# Slim A4 ring binder: product brief

**Who it is for**
- Office staff and students who carry the papers of one subject, and for whom a lever arch file is too bulky.
- The product is a light four-ring binder folder with a flexible cover. The user opens the rings by hand.

**What it must hold**
- 100 sheets of 80 g A4 paper: a stack of 10 mm, weighing 5 N.
- Index dividers in place of some of the sheets, 225 mm wide and 297 mm tall.
- All punched to ISO 838, four-hole form: 6 mm holes, 80 mm apart, centres 12 mm from the edge.
- The cover reaches at least 5 mm past the contents on the three free sides.

**Size and mass**
- Shut: at most 350 mm tall, 270 mm deep and 23 mm thick.
- Empty: at most 120 g.

**Use**
- Two thumbs pull a ring apart with 30 N or less at its sides. The open gap is at least 8 mm.
- The joint of a shut ring gapes 0.2 mm at most, so that pages turn freely.
- The rings stay shut when a full binder is lifted, even with all the paper on two rings.
- After a careless sideways pull of 30 N at the end of an open ring, that ring must still shut.
- Cover and rings last 5,000 openings, at 5 to 40 °C, with damp hands.
- The contents can be recognised through a tinted cover. No PVC.

**Business**
- 500,000 a year.
- Factory cost of 0.60 euro or less, packed.

**Who makes it**
- A stationery maker with injection moulding, board laminating, film welding, die cutting, presswork, wire forming, plating, printing and assembly lines. Suppliers deliver coil, sheet, board, springs, fasteners and complete ring mechanisms.

**Design reasoning**

## What the paper and the thumbs ask

1. **The stack sets the ring.** Between a paper hole and the sheet's edge lies a strip 12 − 3 = 9 mm wide. The top strip of a straight stack must fit under the ring. In a ring of 15 mm inside diameter, a 9 mm chord lies √(7.5² − 4.5²) = 6.0 mm above the centre. The ring's centre stands 9.4 mm above the spine, so the strip may lie at 15.4 mm. With the mechanism's crown at 5.3 mm, 10.1 mm is left for the 10 mm stack.

2. **Three loads matter.** The paper may hang 5 N on two rings. A careless hand puts 30 N on the tip of an open half ring. Each opening also loads whatever spring holds the rings.

## One sheet for front, spine and back

3. **Polypropylene sheet, 0.5 mm.** Laminated board hides the contents. An injection-moulded cover this large would need a wall of about 1 mm, and 510 × 318 × 1 mm of PP weighs 146 g, over the limit for the whole binder. Even 0.8 mm sheet weighs 117 g. At 0.5 mm the cover weighs 73 g.

4. **Two creases are the hinges.** Each web is 0.2 mm thick, which makes it (0.5/0.2)³ = 16 times softer than the sheet. The rings are 19 mm wide outside, and a folded panel's inner face stands 0.4 mm inside its crease line. A 20 mm spine therefore leaves 0.1 mm beside each ring.

5. **Panels of 245 × 318 mm.** A divider pulled out against the rings ends 233 mm from the spine. The panel reaches about 12 mm further.

## A case that is also the spring

6. **A toggle instead of a lever.** Two plates lie side by side under a sheet-steel arch, which squeezes them edge to edge. Below level they hold the rings shut; above level they hold them open. A lever mechanism needs more pieces and height. Separate springs and hinge pins would add well over a million pieces a year. The cost aim decides for an arch that does the springing itself, and for plates without pins.

7. **Tilt and squeeze.** Shut, the plates slope 9° down to their common edge. That edge lies 6.32 × tan 9° = 1.0 mm below the seats. Each plate springs its side of the arch out by 0.15 mm, for an estimated thrust of 126 N. The moment holding a leaf shut is 126 × 1.0 = 126 N mm. Passing level adds 0.08 mm and brings the thrust to an estimated 202 N.

8. **Two pairs of plates, two rings each.** One long pair would have to overcome the spring of both halves of the arch at once. At the same grip, that is about 2 × 19 = 38 N at the thumbs, against 30 N allowed. The price is two snaps to open the whole binder.

9. **The housing.** It is 278 × 14.4 × 5.3 mm, in C45 strip of 0.28 mm ordered to a yield of 500 MPa. Its long edges curl into grooves in which the plates rock. The ends sink to flat feet for the rivets.

## Keeping two loose plates in step

10. **Lips and tabs.** Each plate is 0.8 mm hard-rolled C45, 89 mm long and 6.9 mm wide without its fingers. A lip on each bears on the other's inner edge. Three tabs reach over that edge, so a pull on one ring half carries both plates. The tabs cross the partner's with 0.1 mm between them, which keys the pair lengthwise. They also land on the crown as the open stop.

11. **One shape for both sides.** Turned end for end, the same plate is its own partner. That saves a die.

## Rings that meet and stay square

12. **Drawn wire, 2 mm.** A 30 N pull at an open tip acts 16.2 mm above the collar and gives about 490 N mm. In low-carbon wire drawn to a yield of 500 MPa, the wire folds at 2³/6 × 500 = 667 N mm. Wire of 1.8 mm would fold at 486.

13. **Square foot, toothed tip.** A square tenon in a square hole stops the ring from turning. The tips mesh on three flanks, which keep the halves in line along the spine.

## How each piece is made

- **Cover:** cut and holed in one stroke of a steel-rule die, then creased. This asks for one thickness and round corners.
- **Housing:** blanked from coil, pressed, trimmed, pierced and plated. The rims are pressed flaring by 30° and curled under only once the plates are in. The walls round the feet must slope, since the strip stretches there.
- **Hinge plates, 2,000,000 a year:** progressive die, with reliefs beside each bent finger; nickel plated.
- **Half rings, 4,000,000 a year:** wire former, then tumbled and plated. Every bend lies in one plane.
- **Bought:** two annealed brass eyelets, 4 mm with a 7.5 mm head, nickel plated. The broad head spreads the clamping on the soft sheet.

Complete mechanisms can be bought. We make ours, because the snap hangs on hundredths of a millimetre in plate width and 500,000 a year keeps the dies busy.

## Order of assembly

1. Stake two half rings into each plate, in a nest that lines up the tips.
2. Roll each right-hand leaf (a plate with its rings) into the housing from below, ring tips first through the slots. Roll the left one in and hook the tabs over each other.
3. Press the plates up into their seats and curl the rims under them.
4. Snap the rings open and shut; check that the tips mesh.
5. Fold the creases right over once, so that they keep the fold.
6. Lay the mechanism on the spine, push the eyelets through from outside and roll their ends over the feet.

## Check against the brief

- **100 sheets:** to be tested. By calculation a straight stack has 0.1 mm to spare, which is less than bent wire can vary. The ring must therefore grow before release, and the spine with it; the 23 mm limit leaves 2.8 mm for that.
- **ISO 838 holes:** met. Slot play lets the two middle rings stand up to 0.5 mm off pitch; a 2 mm wire has 4 mm of play in its hole.
- **Cover past the contents:** met; about 12 mm at the fore edge, and over 8 mm at head and foot with the paper shifted.
- **Size shut:** met; 318 × 245 × 20.2 mm.
- **Mass:** met; 73 g of cover and about 32 g of metal, 105 g.
- **Opening force:** to be tested. The sides of the ring stand 7.7 mm above the seats: 126/7.7 = 16 N, or about 19 N with friction. An error of 0.07 mm a side in the squeeze moves this between an estimated 11 and 29 N. This is the most sensitive size in the binder.
- **Open gap:** met, by calculation; 9.5 mm after 18° of swing.
- **Joint of a shut ring:** to be tested. The tips are the shut stop and are pressed together, but the two rings of a pair close alike only as well as the staking nest lines them up.
- **Shut when lifted:** met, by calculation; even all 5 N sideways on one tip, 16.2 mm above the seats, gives 81 N mm. Each leaf resists with 126, or about 73 with 0.07 mm less squeeze, and the tabs make both leaves resist together.
- **30 N at an open tip:** to be tested. The wire's skin starts to yield at about 24 N, so a small set is possible; it folds at about 41 N. Wire of 2.2 mm would stay elastic, but needs a wider spine.
- **5,000 openings:** to be tested. With the plates level, the crown is estimated at 480 MPa against a yield of 500. With 0.07 mm more squeeze a side it would reach about 480 × 0.30/0.23 = 630 MPa and yield, so the squeeze must be cut or held closer, or a stronger strip ordered. The ends of the slots yield once at assembly; their fatigue has still to be worked out. The life of the cover's 0.2 mm creases isn't shown either, and they must be flexed as often.
- **Damp hands:** nickel on all the metal; to be tested.
- **5 to 40 °C:** to be tested.
- **Tinted, recognisable contents, no PVC:** met with translucent PP.
- **Cost:** not costed. The die-cut cover, the arch as spring, the pinless hinge and the single plate and ring shapes serve it.

Nothing latches the cover. It lies shut only because its creases keep their fold.

design.py (build123d, millimetres) builds the pieces and their assembly, and ends with product, the parts list, where each made piece names the folder of its shop programs. Its other words: bodies: what moves as one, the first standing still; joins: how the copies of a body hold; joints: a tree, each at 0 in the pose drawn; holds_by: the pair that keeps a setting, or hand, or load; flexible: thin and springy; stops: copies that meet at the end of a range; loops: pins that close a linkage; order: each copy with the way it comes from, and how far; show: about six seconds of the product at work; set: formed after fitting; along: threaded on before the wire is fixed; bends: pressed aside as the other moves; limbs: a latch, tab or flap that bends as part of its piece; carries: the load of its use; yearly: how many are made in a year; spec: the ratings, loads, sizes and flows of such a product.

FILE: design.py
"""Slim A4 four-ring binder: a creased PP cover with a leverless toggle mechanism riveted to its spine."""
from functools import cache
from math import acos, asin, cos, degrees, radians, sin, sqrt, tan

from build123d import *

# The rings mate with A4 paper punched 80-80-80 (four-hole ISO 838, 6 mm holes).
PITCH = 80
RING_YS = [k * PITCH for k in (-1.5, -0.5, 0.5, 1.5)]

# Cover
SHEET = 0.5
HEIGHT, SPINE, PANEL, CORNER_R = 318, 20, 245, 5
CREASE_T, CREASE_LAND, CREASE_R = 0.2, 1, 1  # a crease is a living hinge: its web, the web's flat and the radius beside it
FOLD = 90  # a panel stands square to the spine when shut

# Rivet: a stock binder eyelet
RIVET_Y = 134
RIVET_D, RIVET_WALL, ROLL_D = 4, 0.25, 6.2
RIVET_HOLE = RIVET_D + 0.15
HEAD_D, HEAD_H, HEAD_R = 7.5, RIVET_WALL, 0.1
BASE_Z = HEAD_H + SHEET  # the inside of the spine, on which the mechanism stands

# Housing; heights count from the underside of its feet
LENGTH, WIDTH, CROWN_Z = 278, 14.4, 5.3
WALL, FORM_R = 0.28, 0.45  # strip thin enough to spring without yielding, and the least inside radius
NOSE_Y, NOSE_R = 128.5, 18  # the ends narrow from here, along this arc
FLOOR_R, SCOOP_SLOPE, SCOOP_R = 3.6, 44, 1  # the sunk foot round each rivet
SLOT_X, SLOT_Z, SLOT_LEAN = 4.8, 3.7, 32  # the middle of a slot, which is pierced square to the arch
SLOT_L, SLOT_W = 5, 2.5  # a slot keeps its ring within 0.25 of its place along the spine
DIMPLE_R, DIMPLE_DEPTH = 2, 0.45  # stiffens the bridge between two slots
SEAT_R, SEAT_Z = 0.6, 1.7  # the groove in which a plate rocks
FLARE, CURL = 30, 55  # the rims are pressed flaring, to lead the plates in, and are then turned under
RIM_L, RIM_Y, RIM_NOTCH = 1.9, 125.5, 1  # a rim's width, where it ends, and its relief
SEAT_X = WIDTH / 2 - WALL - SEAT_R

# Toggle: the plates tilt below level when shut and above it when open; the sprung arch drives them to either end
TILT, OPEN_TILT = 9, 11  # the sprung crown sinks a little, and meets the tabs some 2 degrees sooner
PRELOAD = 0.15  # a plate springs its side of the pressed arch out this far at rest, and 0.08 more when level

# Hinge plate; x counts from the axis of its seat
PLATE_T, PLATE_L, PLATE_R = 0.8, 89, 0.4
EDGE_R = 0.1  # the corners that bear are tumbled round, and the preload counts from these rounds
EASE, EASE_L = 0.25, 7  # the outer edge falls back toward each end, since the housing's feet stiffen the arch there
HOLE, HOLE_R = 1.9, 0.5  # square, so that a ring cannot turn
SETBACK = 0.15  # keeps the two inner edges apart
LIP_Y, LIP_W, LIP_ANGLE = 18, 12, 20
TAB_Y, TAB_W, TAB_L, TAB_ANGLE = 28, 4, 2.4, 35
TAB_PLAY = 0.1  # over the other plate's edge, and beside the other plate's tab
BEND_R, RELIEF_W = 1.2, 1
KNUCKLE_X = -SEAT_X / cos(radians(TILT))
PLATE_IN = KNUCKLE_X + SETBACK
PLATE_OUT = sqrt((SEAT_R - EDGE_R) ** 2 - (PLATE_T / 2 - EDGE_R) ** 2) + EDGE_R + PRELOAD


def finger(angle, x, z):
    """Where a finger of the plate starts to bend up, and how long it then runs straight, for its underside to end at x, z."""
    a = radians(angle)
    straight = (z + PLATE_T / 2 - (BEND_R + PLATE_T) * (1 - cos(a))) / sin(a)
    return x + (BEND_R + PLATE_T) * sin(a) + straight * cos(a), straight


# The lip's round lower corner rocks in the middle of the other plate's edge, so the toggle has one dead centre.
LIP_LOSS = EDGE_R * (cos(radians(LIP_ANGLE)) + sin(radians(LIP_ANGLE)) - 1)  # what the round takes off its reach
LIP_ROOT, LIP_L = finger(LIP_ANGLE, KNUCKLE_X - SETBACK - LIP_LOSS, 0)
# The tabs pass over that edge and carry the other plate along; their tips meet the crown as the open stop.
TAB_ROOT, _ = finger(TAB_ANGLE, KNUCKLE_X, PLATE_T / 2 + TAB_PLAY)
# Each crosses a tab of the other plate flank to flank: the outer two key the plates one way along the spine, the middle one the other way.
TAB_YS = (-TAB_Y, -(TAB_W + TAB_PLAY) / 2, TAB_Y + TAB_W + TAB_PLAY)
FINGERS = sorted([(LIP_Y, LIP_W, LIP_ANGLE, LIP_ROOT, LIP_L), *[(y, TAB_W, TAB_ANGLE, TAB_ROOT, TAB_L) for y in TAB_YS]])

# Half ring: foot, ankle, belly and top are one flat run of wire, and the foot stands square on its plate
WIRE, RING_D = 2, 15
BELLY_R, ANKLE_R = 5.5, 2  # they lift the ring a little, so that it shuts over a straight stack of 10 mm
FOOT_X = 3.8
COLLAR_D, STAKE_D, STAKE_H = 2.6, 2.8, 0.4  # the shoulder that stands on the plate, and the head staked below it
TENON = HOLE - 0.1  # the square foot, before staking swells it
TOOTH_H, TOOTH_W, TOOTH_R = 0.3, 0.7, 0.2  # the tips mesh on three flanks, which lock both ways along the spine
RING_R = (RING_D + WIRE) / 2
HOLE_X = (FOOT_X - SEAT_X) / cos(radians(TILT))
FOOT_L = PLATE_T / 2 + STAKE_H
ANKLE_X = FOOT_X - FOOT_L * sin(radians(TILT)) + ANKLE_R * cos(radians(TILT))  # its centre
BELLY = degrees(acos((ANKLE_X + BELLY_R - RING_R) / (ANKLE_R + BELLY_R)))
RING_BENDS = [(ANKLE_R, -TILT - BELLY), (BELLY_R, BELLY), (RING_R, 90)]

SLOTS = [Plane(Location((side * SLOT_X, y, SLOT_Z), (0, side * SLOT_LEAN, 0))) for y in RING_YS for side in (-1, 1)]
SEAT = Location((SEAT_X, 0, SEAT_Z), (0, -TILT, 0))  # a right-hand plate in the housing, shut
FOOT = Plane(SEAT * Pos(HOLE_X, 0, 0))  # the middle of a hole in that plate


def make_cover():
    """One flat sheet: two thin creases part the spine from the panels."""
    with BuildPart() as cover:
        with BuildSketch():
            RectangleRounded(SPINE + 2 * PANEL, HEIGHT, CORNER_R)
            with GridLocations(0, 2 * RIVET_Y, 1, 2):
                Circle(RIVET_HOLE / 2, mode=Mode.SUBTRACT)
        extrude(amount=SHEET)
        with BuildSketch(Plane.XZ):
            with Locations((-SPINE / 2, CREASE_T + CREASE_R), (SPINE / 2, CREASE_T + CREASE_R)):
                SlotCenterToCenter(CREASE_LAND, 2 * CREASE_R)
        extrude(amount=HEIGHT, both=True, mode=Mode.SUBTRACT)
    return cover.part


@cache
def housing_form(inset):
    """All that lies under the housing's outer face (inset 0) or inner face (inset WALL), run out past its edges."""
    rise, shoulder = CROWN_Z - SEAT_Z, SEAT_R + WALL
    crown_r = (SEAT_X ** 2 + rise ** 2 - shoulder ** 2) / (2 * (rise - shoulder))
    slope = degrees(asin(SEAT_X / (crown_r - shoulder)))
    floor_z, floor_r = WALL - inset, FLOOR_R + inset * tan(radians(SCOOP_SLOPE / 2))
    end_y = LENGTH / 2 + 1

    with BuildSketch(Plane.XZ.offset(-NOSE_Y)) as arch:
        with BuildLine():
            crown = CenterArc((0, CROWN_Z - crown_r), crown_r - inset, 90 - slope, slope)
            seat = CenterArc((SEAT_X, SEAT_Z), shoulder - inset, 0, 90 - slope)
            Polyline(seat @ 0, (WIDTH / 2 - inset, -SEAT_Z), (0, -SEAT_Z), crown @ 1)
        make_face()
    with BuildSketch(Plane.XZ.offset(-RIVET_Y)) as bowl:
        brim = (floor_r + CROWN_Z / tan(radians(SCOOP_SLOPE)), floor_z + CROWN_Z)
        Polygon((0, floor_z), (floor_r, floor_z), brim, (0, floor_z + CROWN_Z), align=None)
        fillet(bowl.vertices().group_by(Axis.Y)[0].sort_by(Axis.X)[-1], SCOOP_R + inset)
    with BuildPart() as scoop:
        revolve(bowl.sketch, Axis((0, RIVET_Y, 0), (0, 0, -1)), 90)
        extrude(bowl.sketch, WIDTH, dir=(0, 1, 0))
    with BuildPart() as form:
        extrude(arch.sketch, NOSE_Y, dir=(0, -1, 0))
        revolve(arch.sketch, Axis((WIDTH / 2 - NOSE_R, NOSE_Y, 0), (0, 0, 1)), 60)
        Box(WIDTH, end_y, 4 * CROWN_Z, align=(Align.MIN, Align.MIN, Align.CENTER), mode=Mode.INTERSECT)
        add(scoop.part, mode=Mode.SUBTRACT)
        ridge = form.edges(Select.NEW).filter_by(lambda e: e.center().X > 0.01 and e.center().Y < end_y - 0.01)
        fillet(ridge, FORM_R + WALL - inset)
        mirror(about=Plane.YZ)
        mirror(about=Plane.XZ)
        with Locations([(0, y, CROWN_Z - DIMPLE_DEPTH + DIMPLE_R) for y in RING_YS]):
            Sphere(DIMPLE_R + inset, rotation=(0, -90, 0), mode=Mode.SUBTRACT)
        fillet(form.edges(Select.NEW), FORM_R + WALL - inset)
    return form.part


def make_housing(turn=-CURL):
    """The arch that holds the plates and is their spring. Its rims turn outward by FLARE until the plates are in."""
    with BuildPart() as housing:
        add(housing_form(0))
        add(housing_form(WALL), mode=Mode.SUBTRACT)
        with BuildSketch(*SLOTS):
            SlotOverall(SLOT_L, SLOT_W)
        extrude(amount=SLOT_W, both=True, mode=Mode.SUBTRACT)
        with BuildSketch():
            with GridLocations(0, 2 * RIVET_Y, 1, 2):
                Circle(RIVET_HOLE / 2)
        extrude(amount=CROWN_Z, mode=Mode.SUBTRACT)
        with BuildSketch():
            with GridLocations(WIDTH, 0, 2, 1):
                Rectangle(4 * WALL, 2 * (RIM_Y + RIM_NOTCH))
        extrude(amount=SEAT_Z, mode=Mode.SUBTRACT)
        with BuildSketch(Plane.XZ):
            with BuildLine():
                bend = JernArc(((WIDTH - WALL) / 2, SEAT_Z), (0, -1), SEAT_R + WALL / 2, turn)
                PolarLine(bend @ 1, RIM_L - bend.length, turn - 90)
            trace(line_width=WALL)
            mirror(about=Plane.YZ)
        extrude(amount=RIM_Y, both=True)
        Box(2 * WIDTH, LENGTH, 2 * CROWN_Z, align=(Align.CENTER, Align.CENTER, Align.MIN), mode=Mode.INTERSECT)
    return housing.part


def make_hinge_plate():
    """Two of these, one turned end for end, rock on each other's lips and are kept level and in register by their tabs."""
    with BuildPart() as plate:
        with BuildSketch() as flat:
            end = [(PLATE_OUT, PLATE_L / 2 - EASE_L), (PLATE_OUT - EASE, PLATE_L / 2), (PLATE_IN, PLATE_L / 2)]
            Polygon(*end, *[(x, -y) for x, y in end[::-1]], align=None)
            for y, width, _, root, _ in FINGERS:
                with Locations((PLATE_IN, y)):
                    Rectangle(2 * (root - PLATE_IN), width, mode=Mode.SUBTRACT)
                    with GridLocations(0, width + RELIEF_W, 1, 2):
                        SlotOverall(2 * (root - PLATE_IN) + RELIEF_W, RELIEF_W, mode=Mode.SUBTRACT)
            columns = flat.vertices().group_by(Axis.X)
            fillet(columns[0] + columns[-2], PLATE_R)
            with Locations((HOLE_X, -PITCH / 2), (HOLE_X, PITCH / 2)):
                RectangleRounded(HOLE, HOLE, HOLE_R, mode=Mode.SUBTRACT)
        extrude(amount=PLATE_T / 2, both=True)
        with BuildSketch(Plane.XZ):
            with Locations((PLATE_OUT, 0)):
                RectangleRounded(WIDTH, PLATE_T, EDGE_R, align=(Align.MAX, Align.CENTER))
        extrude(amount=PLATE_L, both=True, mode=Mode.INTERSECT)
        for y, width, angle, root, straight in FINGERS:
            with BuildSketch(Plane.XZ.offset(-y)) as profile:
                with BuildLine():
                    bend = JernArc((root, 0), (-1, 0), BEND_R + PLATE_T / 2, -angle)
                    PolarLine(bend @ 1, straight, 180 - angle)
                trace(line_width=PLATE_T)
                if y == LIP_Y:
                    fillet(profile.vertices().sort_by(Axis.X)[0], EDGE_R)
            extrude(amount=width / 2, both=True)
            if y in TAB_YS:
                tip = plate.faces(Select.LAST).sort_by(Axis.X)[0]
                fillet(tip.edges().sort_by(SortBy.LENGTH)[:2], PLATE_R)
    return plate.part


def make_half_ring(tail=0):
    """As it stands shut, its toothed tip meshing with its own copy. Until it is staked, its tenon has a tail in place of the head."""
    top, side = FOOT.offset(PLATE_T / 2), TENON if tail else HOLE
    with BuildPart() as ring:
        with BuildLine(Plane.XZ):
            run = PolarLine((top.origin.X, top.origin.Z), STAKE_H, 90 + TILT)
            for radius, angle in RING_BENDS:
                run = JernArc(run @ 1, run % 1, radius, angle)
            PolarLine(run @ 1, 2 * TOOTH_H, 180)
        with BuildSketch(top):
            Circle(WIRE / 2)
        sweep()
        with BuildSketch(Plane.XY.offset(CROWN_Z)) as teeth:
            zigzag = [(TOOTH_H * (-1) ** k, TOOTH_W * (k + 0.5)) for k in range(-2, 2)]
            Polygon(*zigzag, (-WIRE, WIRE), (-WIRE, -WIRE), align=None)
            fillet(teeth.vertices().sort_by(Axis.Y)[2:4], TOOTH_R)
        extrude(amount=RING_D, mode=Mode.SUBTRACT)
        with BuildSketch(top):
            Circle(COLLAR_D / 2)
        extrude(amount=STAKE_H)
        with BuildSketch(top):
            RectangleRounded(side, side, HOLE_R)
        extrude(amount=-PLATE_T - tail)
        if not tail:
            with BuildSketch(top.offset(-PLATE_T)):
                Circle(STAKE_D / 2)
            extrude(amount=-STAKE_H)
    return ring.part


def make_rivet():
    """Hollow, its end rolled over the housing's foot."""
    tube_r = (RIVET_D - RIVET_WALL) / 2
    with BuildPart() as rivet:
        with BuildSketch(Plane.XZ) as section:
            with BuildLine():
                tube = Line((tube_r, 0), (tube_r, BASE_Z + WALL))
                JernArc(tube @ 1, tube % 1, (ROLL_D - RIVET_D) / 4, -180)
            trace(line_width=RIVET_WALL)
            with Locations((RIVET_D / 2, 0)):
                Rectangle((HEAD_D - RIVET_D) / 2, HEAD_H, align=Align.MIN)
            fillet(section.vertices().filter_by_position(Axis.Y, 0, HEAD_H + 0.01), HEAD_R)
        revolve(axis=Axis.Z)
    return rivet.part


if __name__ == "__main__":
    cover, housing, plate, ring, rivet = make_cover(), make_housing(), make_hinge_plate(), make_half_ring(), make_rivet()
    assembly = Compound(children=[
        Location((0, 0, HEAD_H)) * cover,  # Cover-1
        Location((0, 0, BASE_Z)) * housing,  # Housing-1
        *[Location((0, y, BASE_Z), (0, 0, turn)) * SEAT * plate for y in (-PITCH, PITCH) for turn in (0, 180)],  # Hinge plate
        *[Location((0, y, BASE_Z), (0, 0, turn)) * ring for y in RING_YS for turn in (0, 180)],  # Half ring
        *[Location((0, y, 0)) * rivet for y in (-RIVET_Y, RIVET_Y)],  # Rivet
    ])

SPREAD = 2 * (TILT + OPEN_TILT)  # between the halves of an open ring
AXIS_Z = BASE_Z + SEAT_Z
KNUCKLE_Z = AXIS_Z - SEAT_X * tan(radians(TILT))
# The rings open two at a time. A leaf is a plate with its two half rings.
LEAVES = {"lower right": ["Hinge plate-1", "Half ring-1", "Half ring-3"], "lower left": ["Hinge plate-2", "Half ring-2", "Half ring-4"],
          "upper right": ["Hinge plate-3", "Half ring-5", "Half ring-7"], "upper left": ["Hinge plate-4", "Half ring-6", "Half ring-8"]}
TOGGLES = [("lower right", "lower left", -PITCH), ("upper right", "upper left", PITCH)]
SIDES = {name: 1 if "right" in name else -1 for name in LEAVES}
HALF_RINGS = [f"Half ring-{n}" for n in range(1, 9)]

product = {
    "name": "Four-ring binder",
    "yearly": 500000,
    "pieces": {
        # the tinted sheet is translucent
        "Cover": {"folder": "cover", "material": "PP", "finish": "#a685d1 plastic", "flexible": True},
        "Housing": {"folder": "housing", "material": "steel C45", "finish": "nickel", "flexible": True, "set": True},
        "Hinge plate": {"folder": "hinge_plate", "material": "steel C45", "finish": "nickel"},
        "Half ring": {"folder": "half_ring", "material": "bolt steel 23MnB4", "finish": "nickel", "set": True},
        "Rivet": {"bought": "tubular rivet (binder eyelet) 4 x 0.25 x 3, head 7.5, annealed brass, nickel plated", "material": "brass C260", "finish": "nickel", "set": True},
    },
    "bodies": {"frame": ["Cover-1", "Housing-1", "Rivet-1", "Rivet-2"], **LEAVES},
    "joins": [*[[rivet, piece, "stake"] for rivet in ("Rivet-1", "Rivet-2") for piece in ("Housing-1", "Cover-1")],
              *[[ring, plate, "stake"] for plate, *rings in LEAVES.values() for ring in rings]],
    # a right leaf rocks in its seat through half of SPREAD, as the loop sets; the left one turns on it, on lips and tabs with no pin
    "joints": [joint for right, left, y in TOGGLES for joint in (
        {"name": right, "type": "hinge", "on": "frame", "moves": right, "at": [SEAT_X, y, AXIS_Z], "axis": [0, 1, 0],
         "holds_by": ["Housing-1", LEAVES[right][0]]},
        {"name": left, "type": "hinge", "on": right, "moves": left, "at": [0, y, KNUCKLE_Z], "axis": [0, -1, 0],
         "range": [0, SPREAD], "holds_by": ["Housing-1", LEAVES[left][0]]})],
    "loops": [{"between": ["frame", left], "type": "slot", "at": [-SEAT_X, y, AXIS_Z], "axis": [0, 1, 0], "along": [1, 0, 0]}
              for _, left, y in TOGGLES],
    "stops": [*[{"joint": left, "at": 0, "between": [LEAVES[right][1], LEAVES[left][1]]} for right, left, _ in TOGGLES],
              *[{"joint": left, "at": SPREAD, "between": [LEAVES[left][0], "Housing-1"]} for _, left, _ in TOGGLES]],
    # the housing is drawn relaxed, and the plates PRELOAD into its seats
    "bends": [["Housing-1", plate] for plate, *_ in LEAVES.values()],
    "limbs": [{"name": name, "of": "Cover-1", "box": [[x, -HEIGHT, -SPINE], [x + PANEL, HEIGHT, SPINE]],
               "at": [side * SPINE / 2, 0, CREASE_T / 2], "axis": [0, -side, 0], "range": [0, FOLD]}
              for name, side, x in (("front", -1, -SPINE / 2 - PANEL), ("back", 1, SPINE / 2))],
    "order": [
        *[{"group": name, "steps": [{"put": [plate]}, {"put": rings, "from": [SIDES[name] * FOOT.z_dir.X, 0, FOOT.z_dir.Z], "travel": 5}]}
          for name, (plate, *rings) in LEAVES.items()],
        {"group": "mechanism", "steps": [
            {"put": ["Housing-1"]},
            *[{"put": ["@" + name], "path": [[SIDES[name] * 2, 0, -1], [0, 0, -20]]} for name in LEAVES]]},
        {"put": ["Cover-1"]},
        {"put": ["@mechanism"], "from": [0, 0, 1], "travel": 30},
        {"put": ["Rivet-1", "Rivet-2"], "from": [0, 0, -1], "travel": 10}],
    "show": [{"move": {"lower left": SPREAD}, "seconds": 0.8}, {"move": {"upper left": SPREAD}, "seconds": 0.8},
             {"move": {"lower left": 0}, "seconds": 0.7}, {"move": {"upper left": 0}, "seconds": 0.7},
             {"move": {"front": FOLD, "back": FOLD}, "seconds": 1.6}, {"move": {"front": 0, "back": 0}, "seconds": 1.4}],
    "carries": [{"on": HALF_RINGS, "newtons": 5}],  # 100 sheets of 80 g paper
    "spec": {"size": [SPINE + 2 * PANEL, HEIGHT, None], "grams": 105, "loads": [{"joint": "lower left", "newtons": 30}]},
}
